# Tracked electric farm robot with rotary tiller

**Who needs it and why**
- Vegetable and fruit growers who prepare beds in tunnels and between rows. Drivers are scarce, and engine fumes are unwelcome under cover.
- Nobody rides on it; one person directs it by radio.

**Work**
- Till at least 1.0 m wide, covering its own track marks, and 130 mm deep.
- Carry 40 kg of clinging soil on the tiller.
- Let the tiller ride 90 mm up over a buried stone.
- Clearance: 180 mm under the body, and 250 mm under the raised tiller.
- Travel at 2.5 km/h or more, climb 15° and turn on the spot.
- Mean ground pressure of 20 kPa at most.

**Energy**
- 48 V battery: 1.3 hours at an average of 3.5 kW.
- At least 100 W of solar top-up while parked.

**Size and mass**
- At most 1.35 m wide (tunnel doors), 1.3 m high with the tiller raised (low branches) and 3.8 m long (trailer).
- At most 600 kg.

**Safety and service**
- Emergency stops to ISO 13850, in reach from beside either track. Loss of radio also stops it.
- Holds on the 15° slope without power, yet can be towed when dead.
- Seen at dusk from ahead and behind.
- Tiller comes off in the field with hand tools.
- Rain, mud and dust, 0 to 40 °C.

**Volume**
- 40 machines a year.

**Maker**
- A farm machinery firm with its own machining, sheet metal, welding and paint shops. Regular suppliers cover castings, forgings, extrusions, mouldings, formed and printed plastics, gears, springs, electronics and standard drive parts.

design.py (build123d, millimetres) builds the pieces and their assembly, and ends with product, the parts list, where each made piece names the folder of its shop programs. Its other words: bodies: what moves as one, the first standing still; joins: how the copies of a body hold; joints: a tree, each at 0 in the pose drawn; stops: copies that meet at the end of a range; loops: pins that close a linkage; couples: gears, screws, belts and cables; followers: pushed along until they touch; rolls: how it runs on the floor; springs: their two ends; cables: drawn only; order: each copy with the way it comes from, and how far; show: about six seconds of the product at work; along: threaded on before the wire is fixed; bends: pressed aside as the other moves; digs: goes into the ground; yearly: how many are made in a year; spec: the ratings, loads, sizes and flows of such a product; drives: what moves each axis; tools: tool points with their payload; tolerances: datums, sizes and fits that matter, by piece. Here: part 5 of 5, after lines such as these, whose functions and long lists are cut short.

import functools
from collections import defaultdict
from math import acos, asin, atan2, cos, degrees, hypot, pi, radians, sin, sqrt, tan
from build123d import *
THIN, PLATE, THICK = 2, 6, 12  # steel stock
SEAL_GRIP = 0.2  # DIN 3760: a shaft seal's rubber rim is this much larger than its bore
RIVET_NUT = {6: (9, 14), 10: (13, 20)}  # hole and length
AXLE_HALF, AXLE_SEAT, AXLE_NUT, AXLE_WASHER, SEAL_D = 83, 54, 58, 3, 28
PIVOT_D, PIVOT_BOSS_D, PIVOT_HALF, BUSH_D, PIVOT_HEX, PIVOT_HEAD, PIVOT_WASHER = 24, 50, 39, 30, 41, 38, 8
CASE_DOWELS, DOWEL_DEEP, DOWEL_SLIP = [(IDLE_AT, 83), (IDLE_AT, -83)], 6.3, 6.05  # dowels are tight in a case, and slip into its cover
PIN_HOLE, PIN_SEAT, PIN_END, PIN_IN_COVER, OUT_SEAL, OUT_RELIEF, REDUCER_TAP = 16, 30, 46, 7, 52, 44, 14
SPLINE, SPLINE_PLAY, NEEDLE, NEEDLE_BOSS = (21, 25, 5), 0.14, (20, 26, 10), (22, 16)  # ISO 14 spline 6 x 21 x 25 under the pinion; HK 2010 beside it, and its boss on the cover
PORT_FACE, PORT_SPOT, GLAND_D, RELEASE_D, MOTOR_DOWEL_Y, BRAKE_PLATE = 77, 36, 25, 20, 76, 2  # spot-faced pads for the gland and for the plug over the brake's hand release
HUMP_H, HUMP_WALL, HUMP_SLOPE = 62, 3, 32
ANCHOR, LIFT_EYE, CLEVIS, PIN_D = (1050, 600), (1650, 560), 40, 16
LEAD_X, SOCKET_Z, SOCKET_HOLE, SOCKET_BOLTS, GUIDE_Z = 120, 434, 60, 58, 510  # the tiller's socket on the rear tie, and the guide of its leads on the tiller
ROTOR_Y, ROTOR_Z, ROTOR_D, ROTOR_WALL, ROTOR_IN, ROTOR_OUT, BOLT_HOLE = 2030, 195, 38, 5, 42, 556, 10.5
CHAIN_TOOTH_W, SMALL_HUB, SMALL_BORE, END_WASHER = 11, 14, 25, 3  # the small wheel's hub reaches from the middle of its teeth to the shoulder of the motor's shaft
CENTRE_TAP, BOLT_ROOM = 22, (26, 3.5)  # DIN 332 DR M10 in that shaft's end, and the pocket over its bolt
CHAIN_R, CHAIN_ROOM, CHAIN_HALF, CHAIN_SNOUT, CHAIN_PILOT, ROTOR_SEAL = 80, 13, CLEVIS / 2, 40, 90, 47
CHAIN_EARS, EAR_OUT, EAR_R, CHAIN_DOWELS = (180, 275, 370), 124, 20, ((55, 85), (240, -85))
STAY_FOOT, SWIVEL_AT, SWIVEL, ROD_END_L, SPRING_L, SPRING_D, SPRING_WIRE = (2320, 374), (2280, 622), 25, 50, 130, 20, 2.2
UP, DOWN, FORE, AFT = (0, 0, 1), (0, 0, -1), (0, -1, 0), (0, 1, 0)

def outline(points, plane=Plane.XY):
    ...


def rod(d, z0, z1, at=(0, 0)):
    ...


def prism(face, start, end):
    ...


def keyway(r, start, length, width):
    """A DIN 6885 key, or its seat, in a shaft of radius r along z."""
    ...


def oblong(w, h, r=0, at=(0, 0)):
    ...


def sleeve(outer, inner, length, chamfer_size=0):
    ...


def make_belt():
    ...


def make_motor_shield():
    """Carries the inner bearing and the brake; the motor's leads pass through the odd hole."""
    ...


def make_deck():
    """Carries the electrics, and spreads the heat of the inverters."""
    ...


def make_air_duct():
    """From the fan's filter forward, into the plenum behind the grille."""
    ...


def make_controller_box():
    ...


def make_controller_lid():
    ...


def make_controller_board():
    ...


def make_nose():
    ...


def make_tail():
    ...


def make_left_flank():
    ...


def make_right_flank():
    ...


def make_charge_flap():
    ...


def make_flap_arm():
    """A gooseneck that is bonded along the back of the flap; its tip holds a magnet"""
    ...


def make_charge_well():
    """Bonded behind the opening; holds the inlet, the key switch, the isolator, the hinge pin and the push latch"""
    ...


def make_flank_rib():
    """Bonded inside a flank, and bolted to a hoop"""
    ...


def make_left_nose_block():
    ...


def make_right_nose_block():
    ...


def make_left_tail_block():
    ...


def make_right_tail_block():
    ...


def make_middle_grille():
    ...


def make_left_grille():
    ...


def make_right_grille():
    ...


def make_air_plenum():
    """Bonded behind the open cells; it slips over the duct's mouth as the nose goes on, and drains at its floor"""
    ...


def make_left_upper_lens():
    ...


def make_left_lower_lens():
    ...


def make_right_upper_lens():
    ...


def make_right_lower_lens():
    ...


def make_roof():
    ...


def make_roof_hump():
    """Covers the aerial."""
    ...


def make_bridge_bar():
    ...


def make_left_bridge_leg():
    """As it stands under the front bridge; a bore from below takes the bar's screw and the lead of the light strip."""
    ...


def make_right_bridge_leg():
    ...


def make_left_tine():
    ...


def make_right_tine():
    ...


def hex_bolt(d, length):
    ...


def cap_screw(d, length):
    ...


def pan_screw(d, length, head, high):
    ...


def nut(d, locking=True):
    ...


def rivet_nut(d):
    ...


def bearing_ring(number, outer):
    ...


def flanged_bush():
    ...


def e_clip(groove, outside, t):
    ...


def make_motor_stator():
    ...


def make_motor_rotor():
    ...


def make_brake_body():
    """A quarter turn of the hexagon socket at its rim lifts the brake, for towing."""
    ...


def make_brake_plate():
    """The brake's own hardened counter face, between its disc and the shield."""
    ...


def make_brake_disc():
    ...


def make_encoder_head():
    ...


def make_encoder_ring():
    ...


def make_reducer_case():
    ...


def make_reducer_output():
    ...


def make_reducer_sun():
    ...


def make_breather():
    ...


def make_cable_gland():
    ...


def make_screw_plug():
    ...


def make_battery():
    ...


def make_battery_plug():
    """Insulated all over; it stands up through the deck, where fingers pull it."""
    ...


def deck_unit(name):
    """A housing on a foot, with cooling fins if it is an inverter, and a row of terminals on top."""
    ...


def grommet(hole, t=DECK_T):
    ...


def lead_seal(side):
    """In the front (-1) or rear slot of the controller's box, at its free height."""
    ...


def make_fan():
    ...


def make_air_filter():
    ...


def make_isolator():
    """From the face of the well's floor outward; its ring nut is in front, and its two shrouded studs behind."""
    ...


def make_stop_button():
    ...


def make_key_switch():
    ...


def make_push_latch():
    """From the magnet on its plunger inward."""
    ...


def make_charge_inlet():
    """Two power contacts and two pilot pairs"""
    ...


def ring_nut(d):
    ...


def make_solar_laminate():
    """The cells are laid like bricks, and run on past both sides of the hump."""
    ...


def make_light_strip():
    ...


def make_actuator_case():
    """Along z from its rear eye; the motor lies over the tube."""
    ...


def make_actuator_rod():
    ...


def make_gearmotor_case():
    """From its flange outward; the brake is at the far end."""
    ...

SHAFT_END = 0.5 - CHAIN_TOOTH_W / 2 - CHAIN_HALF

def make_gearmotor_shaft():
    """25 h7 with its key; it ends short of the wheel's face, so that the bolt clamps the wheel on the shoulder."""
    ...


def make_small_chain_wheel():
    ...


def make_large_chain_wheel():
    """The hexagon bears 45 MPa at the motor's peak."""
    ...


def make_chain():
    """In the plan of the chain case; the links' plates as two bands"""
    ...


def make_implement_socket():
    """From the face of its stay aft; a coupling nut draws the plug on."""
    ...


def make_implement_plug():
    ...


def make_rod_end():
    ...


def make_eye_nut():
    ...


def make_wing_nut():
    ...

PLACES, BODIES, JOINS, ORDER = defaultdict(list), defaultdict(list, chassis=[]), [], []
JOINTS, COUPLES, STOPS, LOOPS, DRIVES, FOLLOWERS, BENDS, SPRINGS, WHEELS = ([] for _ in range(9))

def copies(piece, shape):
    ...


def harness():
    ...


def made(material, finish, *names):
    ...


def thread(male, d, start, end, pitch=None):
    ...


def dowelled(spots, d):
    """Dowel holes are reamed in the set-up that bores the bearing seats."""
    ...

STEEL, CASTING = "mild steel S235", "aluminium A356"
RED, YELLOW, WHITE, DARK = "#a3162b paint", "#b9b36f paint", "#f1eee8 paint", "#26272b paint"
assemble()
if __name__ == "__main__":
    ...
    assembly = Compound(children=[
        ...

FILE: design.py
        *copies("Motor shield", make_motor_shield()),  # Motor shield
        *copies("Deck", make_deck()),  # Deck
        *copies("Roof", make_roof()),  # Roof
        *copies("Bridge bar", make_bridge_bar()),  # Bridge bar
        *copies("Left tine", make_left_tine()),  # Left tine
        *copies("Right tine", make_right_tine()),  # Right tine
        *copies("Nose", make_nose()),  # Nose
        *copies("Tail", make_tail()),  # Tail
        *copies("Left flank", make_left_flank()),  # Left flank
        *copies("Right flank", make_right_flank()),  # Right flank
        *copies("Charge flap", make_charge_flap()),  # Charge flap
        *copies("Roof hump", make_roof_hump()),  # Roof hump
        *copies("Flank rib", make_flank_rib()),  # Flank rib
        *copies("Controller lid", make_controller_lid()),  # Controller lid
        *copies("Air duct", make_air_duct()),  # Air duct
        *copies("Air plenum", make_air_plenum()),  # Air plenum
        *copies("Controller box", make_controller_box()),  # Controller box
        *copies("Flap arm", make_flap_arm()),  # Flap arm
        *copies("Charge well", make_charge_well()),  # Charge well
        *copies("Left nose block", make_left_nose_block()),  # Left nose block
        *copies("Right nose block", make_right_nose_block()),  # Right nose block
        *copies("Left tail block", make_left_tail_block()),  # Left tail block
        *copies("Right tail block", make_right_tail_block()),  # Right tail block
        *copies("Middle grille", make_middle_grille()),  # Middle grille
        *copies("Left grille", make_left_grille()),  # Left grille
        *copies("Right grille", make_right_grille()),  # Right grille
        *copies("Left bridge leg", make_left_bridge_leg()),  # Left bridge leg
        *copies("Right bridge leg", make_right_bridge_leg()),  # Right bridge leg
        *copies("Left upper lens", make_left_upper_lens()),  # Left upper lens
        *copies("Left lower lens", make_left_lower_lens()),  # Left lower lens
        *copies("Right upper lens", make_right_upper_lens()),  # Right upper lens
        *copies("Right lower lens", make_right_lower_lens()),  # Right lower lens
        *copies("Controller board", make_controller_board()),  # Controller board
        *copies("Cap screw M4x35", cap_screw(4, 35)),  # Cap screw M4x35
        *copies("Cap screw M4x20", cap_screw(4, 20)),  # Cap screw M4x20
        *copies("Cap screw M4x50", cap_screw(4, 50)),  # Cap screw M4x50
        *copies("Cap screw M5x10", cap_screw(5, 10)),  # Cap screw M5x10
        *copies("Cap screw M5x20", cap_screw(5, 20)),  # Cap screw M5x20
        *copies("Cap screw M6x12", cap_screw(6, 12)),  # Cap screw M6x12
        *copies("Cap screw M6x20", cap_screw(6, 20)),  # Cap screw M6x20
        *copies("Cap screw M6x25", cap_screw(6, 25)),  # Cap screw M6x25
        *copies("Cap screw M8x20", cap_screw(8, 20)),  # Cap screw M8x20
        *copies("Cap screw M8x30", cap_screw(8, 30)),  # Cap screw M8x30
        *copies("Cap screw M8x35", cap_screw(8, 35)),  # Cap screw M8x35
        *copies("Hex bolt M8x25", hex_bolt(8, 25)),  # Hex bolt M8x25
        *copies("Hex bolt M10x20", hex_bolt(10, 20)),  # Hex bolt M10x20
        *copies("Hex bolt M10x25", hex_bolt(10, 25)),  # Hex bolt M10x25
        *copies("Hex bolt M10x30", hex_bolt(10, 30)),  # Hex bolt M10x30
        *copies("Hex bolt M12x30", hex_bolt(12, 30)),  # Hex bolt M12x30
        *copies("Hex bolt M12x70", hex_bolt(12, 70)),  # Hex bolt M12x70
        *copies("Hex bolt M16x75", hex_bolt(16, 75)),  # Hex bolt M16x75
        *copies("Shear bolt", hex_bolt(8, 60)),  # Shear bolt
        *copies("Oil plug", hex_bolt(10, 12)),  # Oil plug
        *copies("Tension screw", hex_bolt(16, 200)),  # Tension screw
        *copies("Button screw M6x16", pan_screw(6, 16, 10.5, 3.3)),  # Button screw M6x16
        *copies("Button screw M8x16", pan_screw(8, 16, 14, 4.4)),  # Button screw M8x16
        *copies("Tapping screw", pan_screw(2.9, 9.5, 5.6, 2.2)),  # Tapping screw
        *copies("Lock nut M4", nut(4)),  # Lock nut M4
        *copies("Lock nut M6", nut(6)),  # Lock nut M6
        *copies("Lock nut M8", nut(8)),  # Lock nut M8
        *copies("Lock nut M10", nut(10)),  # Lock nut M10
        *copies("Lock nut M12", nut(12)),  # Lock nut M12
        *copies("Lock nut M20", nut(20)),  # Lock nut M20
        *copies("Axle nut", nut(16)),  # Axle nut
        *copies("Tension lock nut", nut(16, False)),  # Tension lock nut
        *copies("Washer M6", sleeve(12, 6.4, 1.6)),  # Washer M6
        *copies("Washer M10", sleeve(20, 10.5, 2)),  # Washer M10
        *copies("Washer M16", sleeve(30, 17, AXLE_WASHER)),  # Washer M16
        *copies("Washer M20", sleeve(37, 21, 3)),  # Washer M20
        *copies("Pivot washer", sleeve(60, 25, PIVOT_WASHER, 1)),  # Pivot washer
        *copies("Sprocket washer", sleeve(44, 13.5, 4)),  # Sprocket washer
        *copies("Shaft end washer", sleeve(34, 11, END_WASHER)),  # Shaft end washer
        *copies("Pinion clip", e_clip(15, 29, 1.5)),  # Pinion clip
        *copies("Clip 12", e_clip(12, 23, 1.3)),  # Clip 12
        *copies("Clip 9", e_clip(9, 18.5, 1.1)),  # Clip 9
        *copies("Dowel 6x12", rod(6, 0, 12)),  # Dowel 6x12
        *copies("Dowel 8x32", rod(8, 0, 32)),  # Dowel 8x32
        *copies("Flap pin", rod(4, 0, 60)),  # Flap pin
        *copies("Key 8x7x22", keyway(0, 0, 22, 8)),  # Key 8x7x22
        *copies("Key 8x7x70", keyway(0, 0, 70, 8)),  # Key 8x7x70
        *copies("Insert M6", rod(7, -12, 0).cut(rod(6, -12, 0))),  # Insert M6
        *copies("Rivet nut M6", rivet_nut(6)),  # Rivet nut M6
        *copies("Rivet nut M10", rivet_nut(10)),  # Rivet nut M10
        *copies("Flap magnet", rod(10, 0, 3)),  # Flap magnet
        *copies("Rotor bearing inner ring", bearing_ring("NJ206", False)),  # Rotor bearing inner ring
        *copies("Rotor bearing outer ring", bearing_ring("NJ206", True)),  # Rotor bearing outer ring
        *copies("Roller bearing inner ring", bearing_ring("6204", False)),  # Roller bearing inner ring
        *copies("Roller bearing outer ring", bearing_ring("6204", True)),  # Roller bearing outer ring
        *copies("Motor bearing inner ring", bearing_ring("6003", False)),  # Motor bearing inner ring
        *copies("Motor bearing outer ring", bearing_ring("6003", True)),  # Motor bearing outer ring
        *copies("Gear bearing inner ring", bearing_ring("NJ203", False)),  # Gear bearing inner ring
        *copies("Gear bearing outer ring", bearing_ring("NJ203", True)),  # Gear bearing outer ring
        *copies("Pinion bearing", sleeve(NEEDLE[1], NEEDLE[0], NEEDLE[2], 0.4)),  # Pinion bearing
        *copies("Inner output bearing inner ring", bearing_ring("6205", False)),  # Inner output bearing inner ring
        *copies("Inner output bearing outer ring", bearing_ring("6205", True)),  # Inner output bearing outer ring
        *copies("Outer output bearing inner ring", bearing_ring("6207", False)),  # Outer output bearing inner ring
        *copies("Outer output bearing outer ring", bearing_ring("6207", True)),  # Outer output bearing outer ring
        *copies("Roller seal", sleeve(47 + SEAL_GRIP, SEAL_D, 7)),  # Roller seal
        *copies("Output seal", sleeve(OUT_SEAL + SEAL_GRIP, 35, 7)),  # Output seal
        *copies("Rotor seal", sleeve(ROTOR_SEAL + SEAL_GRIP, 30, 10)),  # Rotor seal
        *copies("Pivot bush", flanged_bush()),  # Pivot bush
        *copies("Hitch bush", sleeve(22, PIN_D, CLEVIS - 2, 0.5)),  # Hitch bush
        *copies("Rubber track belt", make_belt()),  # Rubber track belt
        *copies("Motor stator", make_motor_stator()),  # Motor stator
        *copies("Motor rotor", make_motor_rotor()),  # Motor rotor
        *copies("Brake body", make_brake_body()),  # Brake body
        *copies("Brake disc", make_brake_disc()),  # Brake disc
        *copies("Brake plate", make_brake_plate()),  # Brake plate
        *copies("Encoder head", make_encoder_head()),  # Encoder head
        *copies("Encoder ring", make_encoder_ring()),  # Encoder ring
        *copies("Reducer case", make_reducer_case()),  # Reducer case
        *copies("Reducer output", make_reducer_output()),  # Reducer output
        *copies("Reducer sun", make_reducer_sun()),  # Reducer sun
        *copies("Sealing washer", sleeve(16, 10.2, 1)),  # Sealing washer
        *copies("Breather", make_breather()),  # Breather
        *copies("Cable gland", make_cable_gland()),  # Cable gland
        *copies("Screw plug", make_screw_plug()),  # Screw plug
        *copies("Battery", make_battery()),  # Battery
        *copies("Battery plug", make_battery_plug()),  # Battery plug
        *copies("Grommet 40", grommet(40)),  # Grommet 40
        *copies("Grommet 24", grommet(24)),  # Grommet 24
        *copies("Grommet 12", grommet(12)),  # Grommet 12
        *copies("Wall grommet 40", grommet(40, THIN)),  # Wall grommet 40
        *copies("Wall grommet 70", grommet(70, THIN)),  # Wall grommet 70
        *copies("Hump grommet 12", grommet(12, HUMP_WALL)),  # Hump grommet 12
        *copies("Travel inverter", deck_unit("Travel inverter")),  # Travel inverter
        *copies("Tiller inverter", deck_unit("Tiller inverter")),  # Tiller inverter
        *copies("Main fuse", deck_unit("Main fuse")),  # Main fuse
        *copies("Auxiliary fuse box", deck_unit("Auxiliary fuse box")),  # Auxiliary fuse box
        *copies("Service isolator", make_isolator()),  # Service isolator
        *copies("Main contactor", deck_unit("Main contactor")),  # Main contactor
        *copies("Charge relay", deck_unit("Charge relay")),  # Charge relay
        *copies("Plus bus bar", deck_unit("Plus bus bar")),  # Plus bus bar
        *copies("Minus bus bar", deck_unit("Minus bus bar")),  # Minus bus bar
        *copies("DC converter", deck_unit("DC converter")),  # DC converter
        *copies("Solar charger", deck_unit("Solar charger")),  # Solar charger
        *copies("Safety relay", deck_unit("Safety relay")),  # Safety relay
        *copies("Lift driver", deck_unit("Lift driver")),  # Lift driver
        *copies("Radio receiver", deck_unit("Radio receiver")),  # Radio receiver
        *copies("Front lead seal", lead_seal(-1)),  # Front lead seal
        *copies("Rear lead seal", lead_seal(1)),  # Rear lead seal
        *copies("Cooling fan", make_fan()),  # Cooling fan
        *copies("Air filter", make_air_filter()),  # Air filter
        *copies("Emergency stop button", make_stop_button()),  # Emergency stop button
        *copies("Key switch", make_key_switch()),  # Key switch
        *copies("Push latch", make_push_latch()),  # Push latch
        *copies("Button nut", ring_nut(22)),  # Button nut
        *copies("Inlet nut", ring_nut(40)),  # Inlet nut
        *copies("Charge inlet", make_charge_inlet()),  # Charge inlet
        *copies("Implement socket", make_implement_socket()),  # Implement socket
        *copies("Implement plug", make_implement_plug()),  # Implement plug
        *copies("Marker lamp", rod(8, 0, 14)),  # Marker lamp
        *copies("Light strip", make_light_strip()),  # Light strip
        *copies("Rear light strip", make_light_strip()),  # Rear light strip
        *copies("Solar laminate", make_solar_laminate()),  # Solar laminate
        *copies("Aerial", rod(90, 0, 26)),  # Aerial
        *copies("Roof connector", prism(outline(oblong(60, 40, 4)), 0, 24)),  # Roof connector
        *copies("Lift actuator", make_actuator_case()),  # Lift actuator
        *copies("Lift actuator rod", make_actuator_rod()),  # Lift actuator rod
        *copies("Tiller gear motor", make_gearmotor_case()),  # Tiller gear motor
        *copies("Tiller motor shaft", make_gearmotor_shaft()),  # Tiller motor shaft
        *copies("Small chain wheel", make_small_chain_wheel()),  # Small chain wheel
        *copies("Large chain wheel", make_large_chain_wheel()),  # Large chain wheel
        *copies("Roller chain", make_chain()),  # Roller chain
        *copies("Stay rod", rod(12, -250, 0)),  # Stay rod
        *copies("Stay rod end", make_rod_end()),  # Stay rod end
        *copies("Stay nut", nut(12, False)),  # Stay nut
        *copies("Stay eye nut", make_eye_nut()),  # Stay eye nut
        *copies("Stay wing nut", make_wing_nut()),  # Stay wing nut
    ])

product = {
    "name": "Tracked electric farm robot with rotary tiller",
    "yearly": 40,
    "pieces": {
        **made(STEEL, "black paint", "Cross member", "Drive bracket", "Track beam", "Beam cap", "Belt skid", "Hanger pad", "Hanger", "Roller leg", "Screw block", "Frame rail",
               "Rear tie", "Anchor plate", "Tow eye", "Cable stay", "Hitch lug", "Hoop post", "Waist bar", "Waist stub", "Top bar", "Roof rail", "Roof tongue",
               "Nose arm", "Tail arm", "Rocker", "Fork slider", "Fork yoke", "Inner fork arm", "Outer fork arm", "Fork gusset", "Rod sleeve", "Push block",
               "Roller boss", "Pivot boss", "Battery tray"),
        **made(STEEL, RED, "Tiller cross tube", "Lift plate", "Hitch arm", "Hitch boss", "Left hood", "Right hood", "Hood cover", "Left end plate", "Right end plate", "Hood stiffener", "Rotor plug",
               "Tine holder", "Mast foot", "Mast strut", "Tool bar", "Trailing board", "Board ear", "Stay lug", "Cable guide", "Seal guard"),
        **made("wear steel 450 HB", RED, "Centre share"),
        **made("spring steel", "blackened steel", "Chain tensioner"),
        **made(STEEL, "zinc steel", "Axle shim"),
        **made("structural steel S355", RED, "Rotor tube"),
        **made("stainless steel 304", "stainless steel", "Push rod", "Mast handle"),
        **made("stainless spring steel 301", "stainless steel", "Stay spring"),
        **made("steel C45", "zinc steel", "Roller axle", "Pivot pin", "Idler spacer", "Hitch pin", "Board pin", "Stay pin", "Stay swivel"),
        **made("alloy steel 42CrMo4", "blackened steel", "Output shaft", "Idle pin", "Motor shaft", "Rotor shaft"),
        **made("case-hardening steel 16MnCr5", "steel", "Pinion", "Idle gear", "Output gear"),
        **made("cast iron", "black paint", "Roller wheel"),
        **made("cast iron", YELLOW, "Idler"),
        **made("ductile iron", YELLOW, "Sprocket"),
        **made(CASTING, DARK, "Drop case", "Drop cover", "Motor housing"),
        **made(CASTING, RED, "Left chain case", "Right chain case"),
        **made("aluminium 6061-T6", "aluminium", "Motor shield"),

        **made("aluminium 5052-H32", "aluminium", "Deck", "Electrics case", "Case front", "Case rear", "Case lid"),
        **made("aluminium 5052-H32", "black paint", "Roof", "Bridge bar"),
        **made("spring steel", "#6b624c paint", "Left tine", "Right tine"),
        **made("ABS", WHITE, "Nose", "Tail", "Left flank", "Right flank"),
        **made("PA12", WHITE, "Charge flap"),
        **made("ABS", "black plastic", "Roof hump", "Flank rib", "Controller lid"),
        **made("PA12", "black plastic", "Air duct", "Air plenum", "Controller box", "Flap arm", "Charge well", "Left nose block", "Right nose block", "Left tail block", "Right tail block",
               "Middle grille", "Left grille", "Right grille"),
        **made("PA12", "black paint", "Left bridge leg", "Right bridge leg"),
        **made("resin", "#ff9a38 plastic", "Left upper lens", "Left lower lens", "Right upper lens", "Right lower lens"),
        **made("FR4", "green plastic", "Controller board"),
        "Cap screw M4x35": {"bought": "ISO4762 M4x35", "finish": "zinc steel"},
        "Cap screw M4x20": {"bought": "ISO4762 M4x20", "finish": "zinc steel"},
        "Cap screw M4x50": {"bought": "ISO4762 M4x50", "finish": "zinc steel"},
        "Cap screw M5x10": {"bought": "ISO4762 M5x10", "finish": "zinc steel"},
        "Cap screw M5x20": {"bought": "ISO4762 M5x20", "finish": "zinc steel"},
        "Cap screw M6x12": {"bought": "ISO4762 M6x12", "finish": "zinc steel"},
        "Cap screw M6x20": {"bought": "ISO4762 M6x20", "finish": "zinc steel"},
        "Cap screw M6x25": {"bought": "ISO4762 M6x25", "finish": "zinc steel"},
        "Cap screw M8x20": {"bought": "ISO4762 M8x20", "finish": "zinc steel"},
        "Cap screw M8x30": {"bought": "ISO4762 M8x30", "finish": "zinc steel"},
        "Cap screw M8x35": {"bought": "ISO4762 M8x35", "finish": "zinc steel"},
        "Hex bolt M8x25": {"bought": "ISO4017 M8x25", "finish": "zinc steel"},
        "Hex bolt M10x20": {"bought": "ISO4017 M10x20", "finish": "zinc steel"},
        "Hex bolt M10x25": {"bought": "ISO4017 M10x25", "finish": "zinc steel"},
        "Hex bolt M10x30": {"bought": "ISO4017 M10x30", "finish": "zinc steel"},
        "Hex bolt M12x30": {"bought": "ISO4017 M12x30", "finish": "zinc steel"},
        "Hex bolt M12x70": {"bought": "ISO4017 M12x70", "finish": "zinc steel"},
        "Hex bolt M16x75": {"bought": "ISO4017 M16x75", "finish": "zinc steel"},
        "Shear bolt": {"bought": "hexagon bolt with plain shank ISO 4014, M8 x 60, class 5.6", "finish": "zinc steel", "material": "steel", "threads": thread(True, 8, -38, -60)},
        "Oil plug": {"bought": "ISO4017 M10x12", "finish": "zinc steel"},
        "Tension screw": {"bought": "ISO4017 M16x200", "finish": "zinc steel"},
        "Button screw M6x16": {"bought": "ISO7380 M6x16", "finish": "blackened steel"},
        "Button screw M8x16": {"bought": "ISO7380 M8x16", "finish": RED},
        "Tapping screw": {"bought": "TAPPING 2.9x9.5", "finish": "zinc steel"},
        "Lock nut M4": {"bought": "ISO10511 M4", "finish": "zinc steel"},
        "Lock nut M6": {"bought": "ISO7040 M6", "finish": "zinc steel"},
        "Lock nut M8": {"bought": "ISO7040 M8", "finish": "zinc steel"},
        "Lock nut M10": {"bought": "ISO7040 M10", "finish": "zinc steel"},
        "Lock nut M12": {"bought": "ISO7040 M12", "finish": "zinc steel"},
        "Lock nut M20": {"bought": "ISO7040 M20", "finish": "zinc steel"},
        "Axle nut": {"bought": "ISO7040 M16", "finish": "blackened steel"},
        "Tension lock nut": {"bought": "ISO4032 M16", "finish": "zinc steel"},
        "Washer M6": {"bought": "ISO7089 M6", "finish": "zinc steel"},
        "Washer M10": {"bought": "ISO7089 M10", "finish": "zinc steel"},
        "Washer M16": {"bought": "ISO7089 M16", "finish": "zinc steel"},
        "Washer M20": {"bought": "ISO7089 M20", "finish": "zinc steel"},
        "Pivot washer": {"bought": "heavy washer DIN 6340, 25 x 60 x 8", "finish": "zinc steel", "material": "steel"},
        "Sprocket washer": {"bought": "large washer ISO 7094, 13.5 x 44 x 4", "finish": "zinc steel", "material": "steel"},
        "Shaft end washer": {"bought": "large washer ISO 7094, 11 x 34 x 3", "finish": "zinc steel", "material": "steel"},
        "Pinion clip": {"bought": "retaining clip DIN 6799, 15 x 1.5", "finish": "blackened steel", "material": "steel"},
        "Clip 12": {"bought": "DIN6799 12"},
        "Clip 9": {"bought": "DIN6799 9"},
        "Dowel 6x12": {"bought": "ISO2338 6x12"},
        "Dowel 8x32": {"bought": "ISO2338 8x32"},
        "Flap pin": {"bought": "ISO2338 4x60"},
        "Key 8x7x22": {"bought": "parallel key DIN 6885 A, 8 x 7 x 22", "finish": "steel", "material": "steel"},
        "Key 8x7x70": {"bought": "parallel key DIN 6885 A, 8 x 7 x 70", "finish": "steel", "material": "steel"},
        "Insert M6": {"bought": "INSERT M6x12"},
        "Rivet nut M6": {"bought": "flush blind rivet nut M6", "finish": "zinc steel", "material": "steel", "threads": thread(False, 6, 0, -RIVET_NUT[6][1])},
        "Rivet nut M10": {"bought": "flush blind rivet nut M10", "finish": "zinc steel", "material": "steel", "threads": thread(False, 10, 0, -RIVET_NUT[10][1])},
        "Flap magnet": {"bought": "MAGNET 10x3"},
        "Rotor bearing inner ring": {"bought": "cylindrical roller bearing NJ 206, 30 x 62 x 16", "finish": "steel", "material": "steel"},
        "Rotor bearing outer ring": {"bought": "cylindrical roller bearing NJ 206, 30 x 62 x 16", "finish": "steel", "material": "steel"},
        "Roller bearing inner ring": {"bought": "deep groove ball bearing 6204-2RS, clearance C3", "finish": "steel", "material": "steel"},
        "Roller bearing outer ring": {"bought": "deep groove ball bearing 6204-2RS, clearance C3", "finish": "steel", "material": "steel"},
        "Motor bearing inner ring": {"bought": "deep groove ball bearing 6003-2RS, clearance C3", "finish": "steel", "material": "steel"},
        "Motor bearing outer ring": {"bought": "deep groove ball bearing 6003-2RS, clearance C3", "finish": "steel", "material": "steel"},
        "Gear bearing inner ring": {"bought": "cylindrical roller bearing NJ 203 E, 17 x 40 x 12", "finish": "steel", "material": "steel"},
        "Gear bearing outer ring": {"bought": "cylindrical roller bearing NJ 203 E, 17 x 40 x 12", "finish": "steel", "material": "steel"},
        "Pinion bearing": {"bought": "drawn-cup needle roller bearing HK 2010, 20 x 26 x 10", "finish": "steel", "material": "steel"},
        "Inner output bearing inner ring": {"bought": "BEARING 6205"},
        "Inner output bearing outer ring": {"bought": "BEARING 6205"},
        "Outer output bearing inner ring": {"bought": "deep groove ball bearing 6207-2RS", "finish": "steel", "material": "steel"},
        "Outer output bearing outer ring": {"bought": "deep groove ball bearing 6207-2RS", "finish": "steel", "material": "steel"},
        "Roller seal": {"bought": "cassette mud seal 28 x 47 x 7, NBR lips on its own steel running sleeve", "finish": "black rubber", "material": "rubber NBR"},
        "Output seal": {"bought": "shaft lip seal 35 x 52 x 7, NBR", "finish": "black rubber", "material": "rubber NBR"},
        "Rotor seal": {"bought": "triple-lip mud seal 30 x 47 x 10, NBR", "finish": "black rubber", "material": "rubber NBR"},
        "Pivot bush": {"bought": "flanged bronze bush with graphite plugs, 24 x 30 x 30", "finish": "bronze", "material": "phosphor bronze"},
        "Hitch bush": {"bought": "bronze bush with graphite plugs, 16 x 22 x 38", "finish": "bronze", "material": "phosphor bronze"},
        "Rubber track belt": {"bought": "rubber crawler track belt 180 x 90 x 45, steel cords and cores, 75 Shore A", "finish": "#2a2a2c rubber", "material": "rubber", "grams": 26000},
        "Motor stator": {"bought": "frameless brushless motor 110 x 36, 48 V 1.5 kW 3000 rpm 4.8 N m, with Hall sensors and thermistor", "finish": "copper", "material": "steel", "grams": 1700},
        "Motor rotor": {"bought": "frameless brushless motor 110 x 36, 48 V 1.5 kW 3000 rpm 4.8 N m, with Hall sensors and thermistor", "finish": "steel", "material": "steel", "grams": 850},
        "Brake body": {"bought": "spring-applied brake 8 N m, 48 V 15 W, with friction plate and latching hand release", "finish": "blackened steel", "material": "steel", "grams": 750},
        "Brake disc": {"bought": "spring-applied brake 8 N m, 48 V 15 W, with friction plate and latching hand release", "finish": "steel", "material": "steel", "grams": 70},
        "Brake plate": {"bought": "spring-applied brake 8 N m, 48 V 15 W, with friction plate and latching hand release", "finish": "steel", "material": "steel", "grams": 75},
        "Encoder head": {"bought": "magnetic ring encoder 5 V, 1024 lines", "finish": "black plastic", "material": "PA6", "grams": 15},
        "Encoder ring": {"bought": "magnetic ring encoder 5 V, 1024 lines", "finish": "steel", "material": "steel", "grams": 6},
        "Reducer case": {"bought": "planetary reducer size 80, 20 to 1, 120 N m, 230 N m peak, splined shaft", "finish": "steel", "material": "steel", "grams": 1600},
        "Reducer output": {"bought": "planetary reducer size 80, 20 to 1, 120 N m, 230 N m peak, splined shaft", "finish": "steel", "material": "steel", "grams": 620},
        "Reducer sun": {"bought": "planetary reducer size 80, 20 to 1, 120 N m, 230 N m peak, splined shaft", "finish": "steel", "material": "steel", "grams": 60},
        "Sealing washer": {"bought": "copper sealing washer DIN 7603 A, 10 x 16 x 1", "finish": "copper", "material": "copper"},
        "Breather": {"bought": "gearbox breather plug M10", "finish": "zinc steel", "material": "steel", "threads": thread(True, 10, 0, -12)},
        "Cable gland": {"bought": "cable gland M25 x 1.5 with O-ring, for cables of 13 to 18, IP68", "finish": "black plastic", "material": "PA6", "grams": 20, "threads": thread(True, GLAND_D, 0, -9, 1.5)},
        "Screw plug": {"bought": "screw plug M20 x 1.5 with captive seal", "finish": "zinc steel", "material": "steel", "threads": thread(True, RELEASE_D, 0, -10, 1.5)},
        "Battery": {"bought": "LiFePO4 battery 51.2 V 104 Ah, 200 A lasting and 400 A for 30 s, with BMS protection, thermistors and touch-safe sockets, IP67", "finish": "dark grey paint", "material": "steel", "grams": 48000},
        "Battery plug": {"bought": "keyed touch-safe battery plug 400 A for 95 mm2, with latch, IP67", "finish": "orange plastic", "material": "PA6", "grams": 140},
        "Grommet 40": {"bought": "rubber grommet for a 40 mm hole", "finish": "black rubber", "material": "rubber"},
        "Grommet 24": {"bought": "rubber grommet for a 24 mm hole", "finish": "black rubber", "material": "rubber"},
        "Grommet 12": {"bought": "rubber grommet for a 12 mm hole", "finish": "black rubber", "material": "rubber"},
        "Wall grommet 40": {"bought": "rubber membrane grommet for a 40 mm hole in 2 mm sheet", "finish": "black rubber", "material": "rubber"},
        "Wall grommet 70": {"bought": "rubber membrane grommet for a 70 mm hole in 2 mm sheet", "finish": "black rubber", "material": "rubber"},
        "Hump grommet 12": {"bought": "rubber membrane grommet for a 12 mm hole in 3 mm sheet", "finish": "black rubber", "material": "rubber"},
        "Travel inverter": {"bought": "brushless motor controller 48 V 100 A, CAN, brake output, safe torque off", "finish": "aluminium", "material": "aluminium", "grams": 1400},
        "Tiller inverter": {"bought": "brushless motor controller 48 V 250 A, CAN, brake output, safe torque off", "finish": "aluminium", "material": "aluminium", "grams": 2300},
        "Main fuse": {"bought": "fuse 355 A 80 V in its covered holder", "finish": "black plastic", "material": "PA6", "grams": 150},
        "Auxiliary fuse box": {"bought": "covered fuse box 80 V with fuses of 40 A, 10 A and 5 A", "finish": "black plastic", "material": "PA6", "grams": 160},
        "Service isolator": {"bought": "panel battery isolator switch 60 V 400 A, IP66, with padlock hole", "finish": "red plastic", "material": "PA6", "grams": 380, "threads": thread(True, 40, 9, -4, 1.5)},
        "Main contactor": {"bought": "contactor 48 V 400 A with precharge, coil 12 V 6 W", "finish": "black plastic", "material": "PA6", "grams": 450},
        "Charge relay": {"bought": "power relay 60 V DC 50 A, coil 12 V 2 W", "finish": "black plastic", "material": "PA6", "grams": 120},
        "Plus bus bar": {"bought": "covered bus bar 400 A with branch fuses of 200 A, 2 x 80 A and 20 A", "finish": "red plastic", "material": "PA6", "grams": 300},
        "Minus bus bar": {"bought": "covered bus bar 400 A", "finish": "black plastic", "material": "PA6", "grams": 280},
        "DC converter": {"bought": "DC converter 48 V to 12 V 10 A, with remote on input", "finish": "aluminium", "material": "aluminium", "grams": 450},
        "Solar charger": {"bought": "boost solar charge controller 48 V 3 A", "finish": "blue plastic", "material": "PA6", "grams": 300},
        "Safety relay": {"bought": "two-channel safety relay 12 V with a delayed contact", "finish": "yellow plastic", "material": "PA6", "grams": 220},
        "Lift driver": {"bought": "H-bridge motor driver 48 V 15 A, CAN", "finish": "aluminium", "material": "aluminium", "grams": 280},
        "Radio receiver": {"bought": "radio control and GNSS receiver 12 V, CAN, with two safety stop contacts", "finish": "grey plastic", "material": "PA6", "grams": 220},
        "Front lead seal": {"bought": "self-adhesive closed-cell EPDM foam strip 20 x 3, slit for the leads", "finish": "black rubber", "material": "foam"},
        "Rear lead seal": {"bought": "self-adhesive closed-cell EPDM foam strip 20 x 3, slit for the leads", "finish": "black rubber", "material": "foam"},
        "Cooling fan": {"bought": "fan 120 x 25 with guard, 12 V 4 W", "finish": "black plastic", "material": "PBT-GF30", "grams": 160},
        "Air filter": {"bought": "fan filter 120 x 120 with louvres and slide-out mat, IP54", "finish": "black plastic", "material": "PA6", "grams": 55},
        "Emergency stop button": {"bought": "emergency stop mushroom button 22 mm, two break contacts", "finish": "red plastic", "material": "PA6", "grams": 70, "threads": thread(True, 22, 0, -16, 1)},
        "Key switch": {"bought": "key switch 22 mm, 60 V 2 A, IP65", "finish": "black plastic", "material": "PA6", "grams": 60, "threads": thread(True, 22, 0, -16, 1)},
        "Push latch": {"bought": "magnetic push-to-open latch 10 x 50, 20 N", "finish": "grey plastic", "material": "PA6", "grams": 12},
        "Button nut": {"bought": "ring nut M22 x 1", "finish": "black plastic", "material": "PA6", "threads": thread(False, 22, 0, 6, 1)},
        "Inlet nut": {"bought": "ring nut M40 x 1.5", "finish": "black plastic", "material": "PA6", "threads": thread(False, 40, 0, 6, 1.5)},
        "Charge inlet": {"bought": "keyed charging socket 60 V 40 A with 2 + 4 sunk touch-safe contacts, IP67 unmated", "finish": "dark grey plastic", "material": "PA6", "grams": 110, "threads": thread(True, 40, 0, -16, 1.5)},
        "Implement socket": {"bought": "keyed implement connector, 3 x 200 A and 8 signal contacts, touch-safe, IP67: socket", "finish": "dark grey plastic", "material": "PA6", "grams": 320, "threads": thread(True, SOCKET_HOLE, 26, 10, 2)},
        "Implement plug": {"bought": "keyed implement connector, 3 x 200 A and 8 signal contacts, touch-safe, IP67: plug", "finish": "black plastic", "material": "PA6", "grams": 380, "threads": thread(False, SOCKET_HOLE, 10, 26, 2)},
        "Marker lamp": {"bought": "amber LED lamp 8 mm, 12 V 0.5 W", "finish": "#ff9a38 plastic", "material": "PC", "grams": 3},
        "Light strip": {"bought": "sealed white LED strip 12 V 12 W", "finish": "white plastic", "material": "silicone", "grams": 70},
        "Rear light strip": {"bought": "sealed red LED strip 12 V 6 W", "finish": "red plastic", "material": "silicone", "grams": 70},
        "Solar laminate": {"bought": "solar cell laminate 30 V 140 W", "finish": "#101218 plastic", "material": "PET", "grams": 2150},
        "Aerial": {"bought": "radio and GNSS puck aerial", "finish": "black plastic", "material": "ABS", "grams": 180},
        "Roof connector": {"bought": "keyed sealed connector with plug, 4 poles and one coaxial contact", "finish": "black plastic", "material": "PA6", "grams": 45},
        "Lift actuator": {"bought": "self-locking linear actuator 48 V 600 W, 6 kN, 210 stroke, with end switches and potentiometer", "finish": "dark grey paint", "material": "aluminium", "grams": 5600},
        "Lift actuator rod": {"bought": "self-locking linear actuator 48 V 600 W, 6 kN, 210 stroke, with end switches and potentiometer", "finish": "chrome", "material": "steel", "grams": 1400},
        "Tiller gear motor": {"bought": "brushless gear motor 48 V 4 kW 3000 rpm with encoder, planetary gearbox 7 to 1 and spring-applied brake 8 N m with spring-return hand release", "finish": "dark grey paint", "material": "aluminium", "grams": 13900},
        "Tiller motor shaft": {"bought": "brushless gear motor 48 V 4 kW 3000 rpm with encoder, planetary gearbox 7 to 1 and spring-applied brake 8 N m with spring-return hand release", "finish": "steel", "material": "steel", "grams": 2000,
                               "threads": thread(False, 10, SHAFT_END, SHAFT_END + CENTRE_TAP)},
        "Small chain wheel": {"bought": "chain sprocket 12B-1, 14 teeth, keyed bore 25", "finish": "steel", "material": "steel"},
        "Large chain wheel": {"bought": "chain sprocket 12B-1, 20 teeth, hexagon bore 36", "finish": "steel", "material": "steel"},
        "Roller chain": {"bought": "roller chain 12B-1, 56 links, riveted endless", "finish": "blackened steel", "material": "steel", "grams": 1250},
        "Stay rod": {"bought": "ROD M12x250", "finish": "zinc steel"},
        "Stay rod end": {"bought": "rod end M12, eye 12", "finish": "zinc steel", "material": "steel", "threads": thread(False, 12, ROD_END_L, 26)},
        "Stay nut": {"bought": "ISO4032 M12", "finish": "zinc steel"},
        "Stay eye nut": {"bought": "eye nut DIN 582, M12", "finish": "zinc steel", "material": "steel", "threads": thread(False, 12, 0, 15)},
        "Stay wing nut": {"bought": "wing nut M12", "finish": "zinc steel", "material": "steel", "threads": thread(False, 12, 0, 14)},
    },
    # The drop cases hold gear oil up to the level plug, so their inner bearings are open; the chain case is packed with semi-fluid grease.
    # 42CrMo4 is bought quenched and tempered, and the A356 castings are aged to T6; neither is a step of its own
    "bodies": BODIES, "joins": JOINS, "joints": JOINTS, "stops": STOPS, "loops": LOOPS, "couples": COUPLES, "followers": FOLLOWERS, "bends": BENDS, "springs": SPRINGS, "drives": DRIVES, "order": ORDER,
    # 48 V, 180 A rated and 343 A with every drive at its peak: battery plugs, main fuse (355 A), isolator behind the flap and contactor (400 A) to the bus bars, in 95 mm2.
    # 48 V branches, each fused on the bus bar: two travel inverters (70 A peak, 10 mm2), tiller inverter (190 A peak, 35 mm2) and lift driver (13 A, 2.5 mm2).
    # 48 V ahead of the contactor, through the auxiliary fuse box: charging socket (40 A, 10 mm2), DC converter (10 A) and solar charger (5 A).
    # The charge relay keeps the socket dead until a plugged-in charger feeds its coil with 12 V through one pilot pair; a link in the charger's plug closes the other, the controller's interlock against driving off.
    # 12 V, 10 A: DC converter, which the key switch turns on, for the safety relay and the controller. 3.3 V, 0.2 A: on the controller. 5 V: from each inverter to its encoder.
    # Each travel inverter feeds its stator (35 A rated, 70 A peak), brake and encoder through one hybrid cable of 3 x 6 mm2 and the gland;
    # the tiller inverter has three cores of 35 mm2 (95 A rated, 190 A peak) and a cable for encoder and brake, all through the implement connector;
    # the lift driver's cable carries the actuator's motor, end switches and potentiometer.
    # The controller switches markers, light strips and fan, and the contactor's coil through the safety relay; it reads the relay and the charging interlock.
    # Either stop button, the transmitter's stop or the loss of its signal drops the safety relay: the yellow leads take the torque off the travel inverters, so that the brakes fall in even downhill;
    # the tiller's inverter brakes its rotor, and half a second later its torque is taken off, the rotor's own brake falls in and the contactor opens.
    # If power fails, that brake falls in at once.
    # One cable with CAN and 12 V runs from the controller to receiver, lift driver, the three inverters and the battery's monitor.
    "cables": harness(),
    "rolls": {"along": FORE, "wheels": WHEELS},
    "tools": [{"on": "Right chain case-1", "at": (0, ROTOR_Y, ROTOR_Z), "payload_kg": 40}],  # soil on the tiller
    "digs": [f"{name}-{k + 1}" for name in ("Left tine", "Right tine", "Tine holder", "Trailing board", "Centre share", "Left chain case", "Right chain case", "Seal guard") for k in range(len(PLACES[name]))],
    "tolerances": {"Motor housing": {"features": dowelled([(0, MOTOR_DOWEL_Y)], 6)["features"] + dowelled([(0, -MOTOR_DOWEL_Y)], DOWEL_SLIP)["features"]},
                   "Drop case": dowelled(CASE_DOWELS, 6), "Drop cover": dowelled(CASE_DOWELS, DOWEL_SLIP),
                   "Left chain case": dowelled(CHAIN_DOWELS, 6), "Right chain case": dowelled([(x, -y) for x, y in CHAIN_DOWELS], DOWEL_SLIP)},
    "show": [{"move": {"lift": 30}, "seconds": 1.2}, {"light": True, "seconds": 0.3}, {"move": {"lift": -6, "tiller rotor": 360}, "seconds": 1.2},
             {"move": {"lift": -10, "trailing board": 15, "tiller rotor": 720}, "seconds": 0.5}, {"move": {"roll": 900, "tiller rotor": 2520}, "seconds": 3, "steady": True}],
    "spec": {"grams": 500000, "volts": 48, "watts": 3500, "run_hours": 1.3, "use": "vehicle, outdoor"},
}
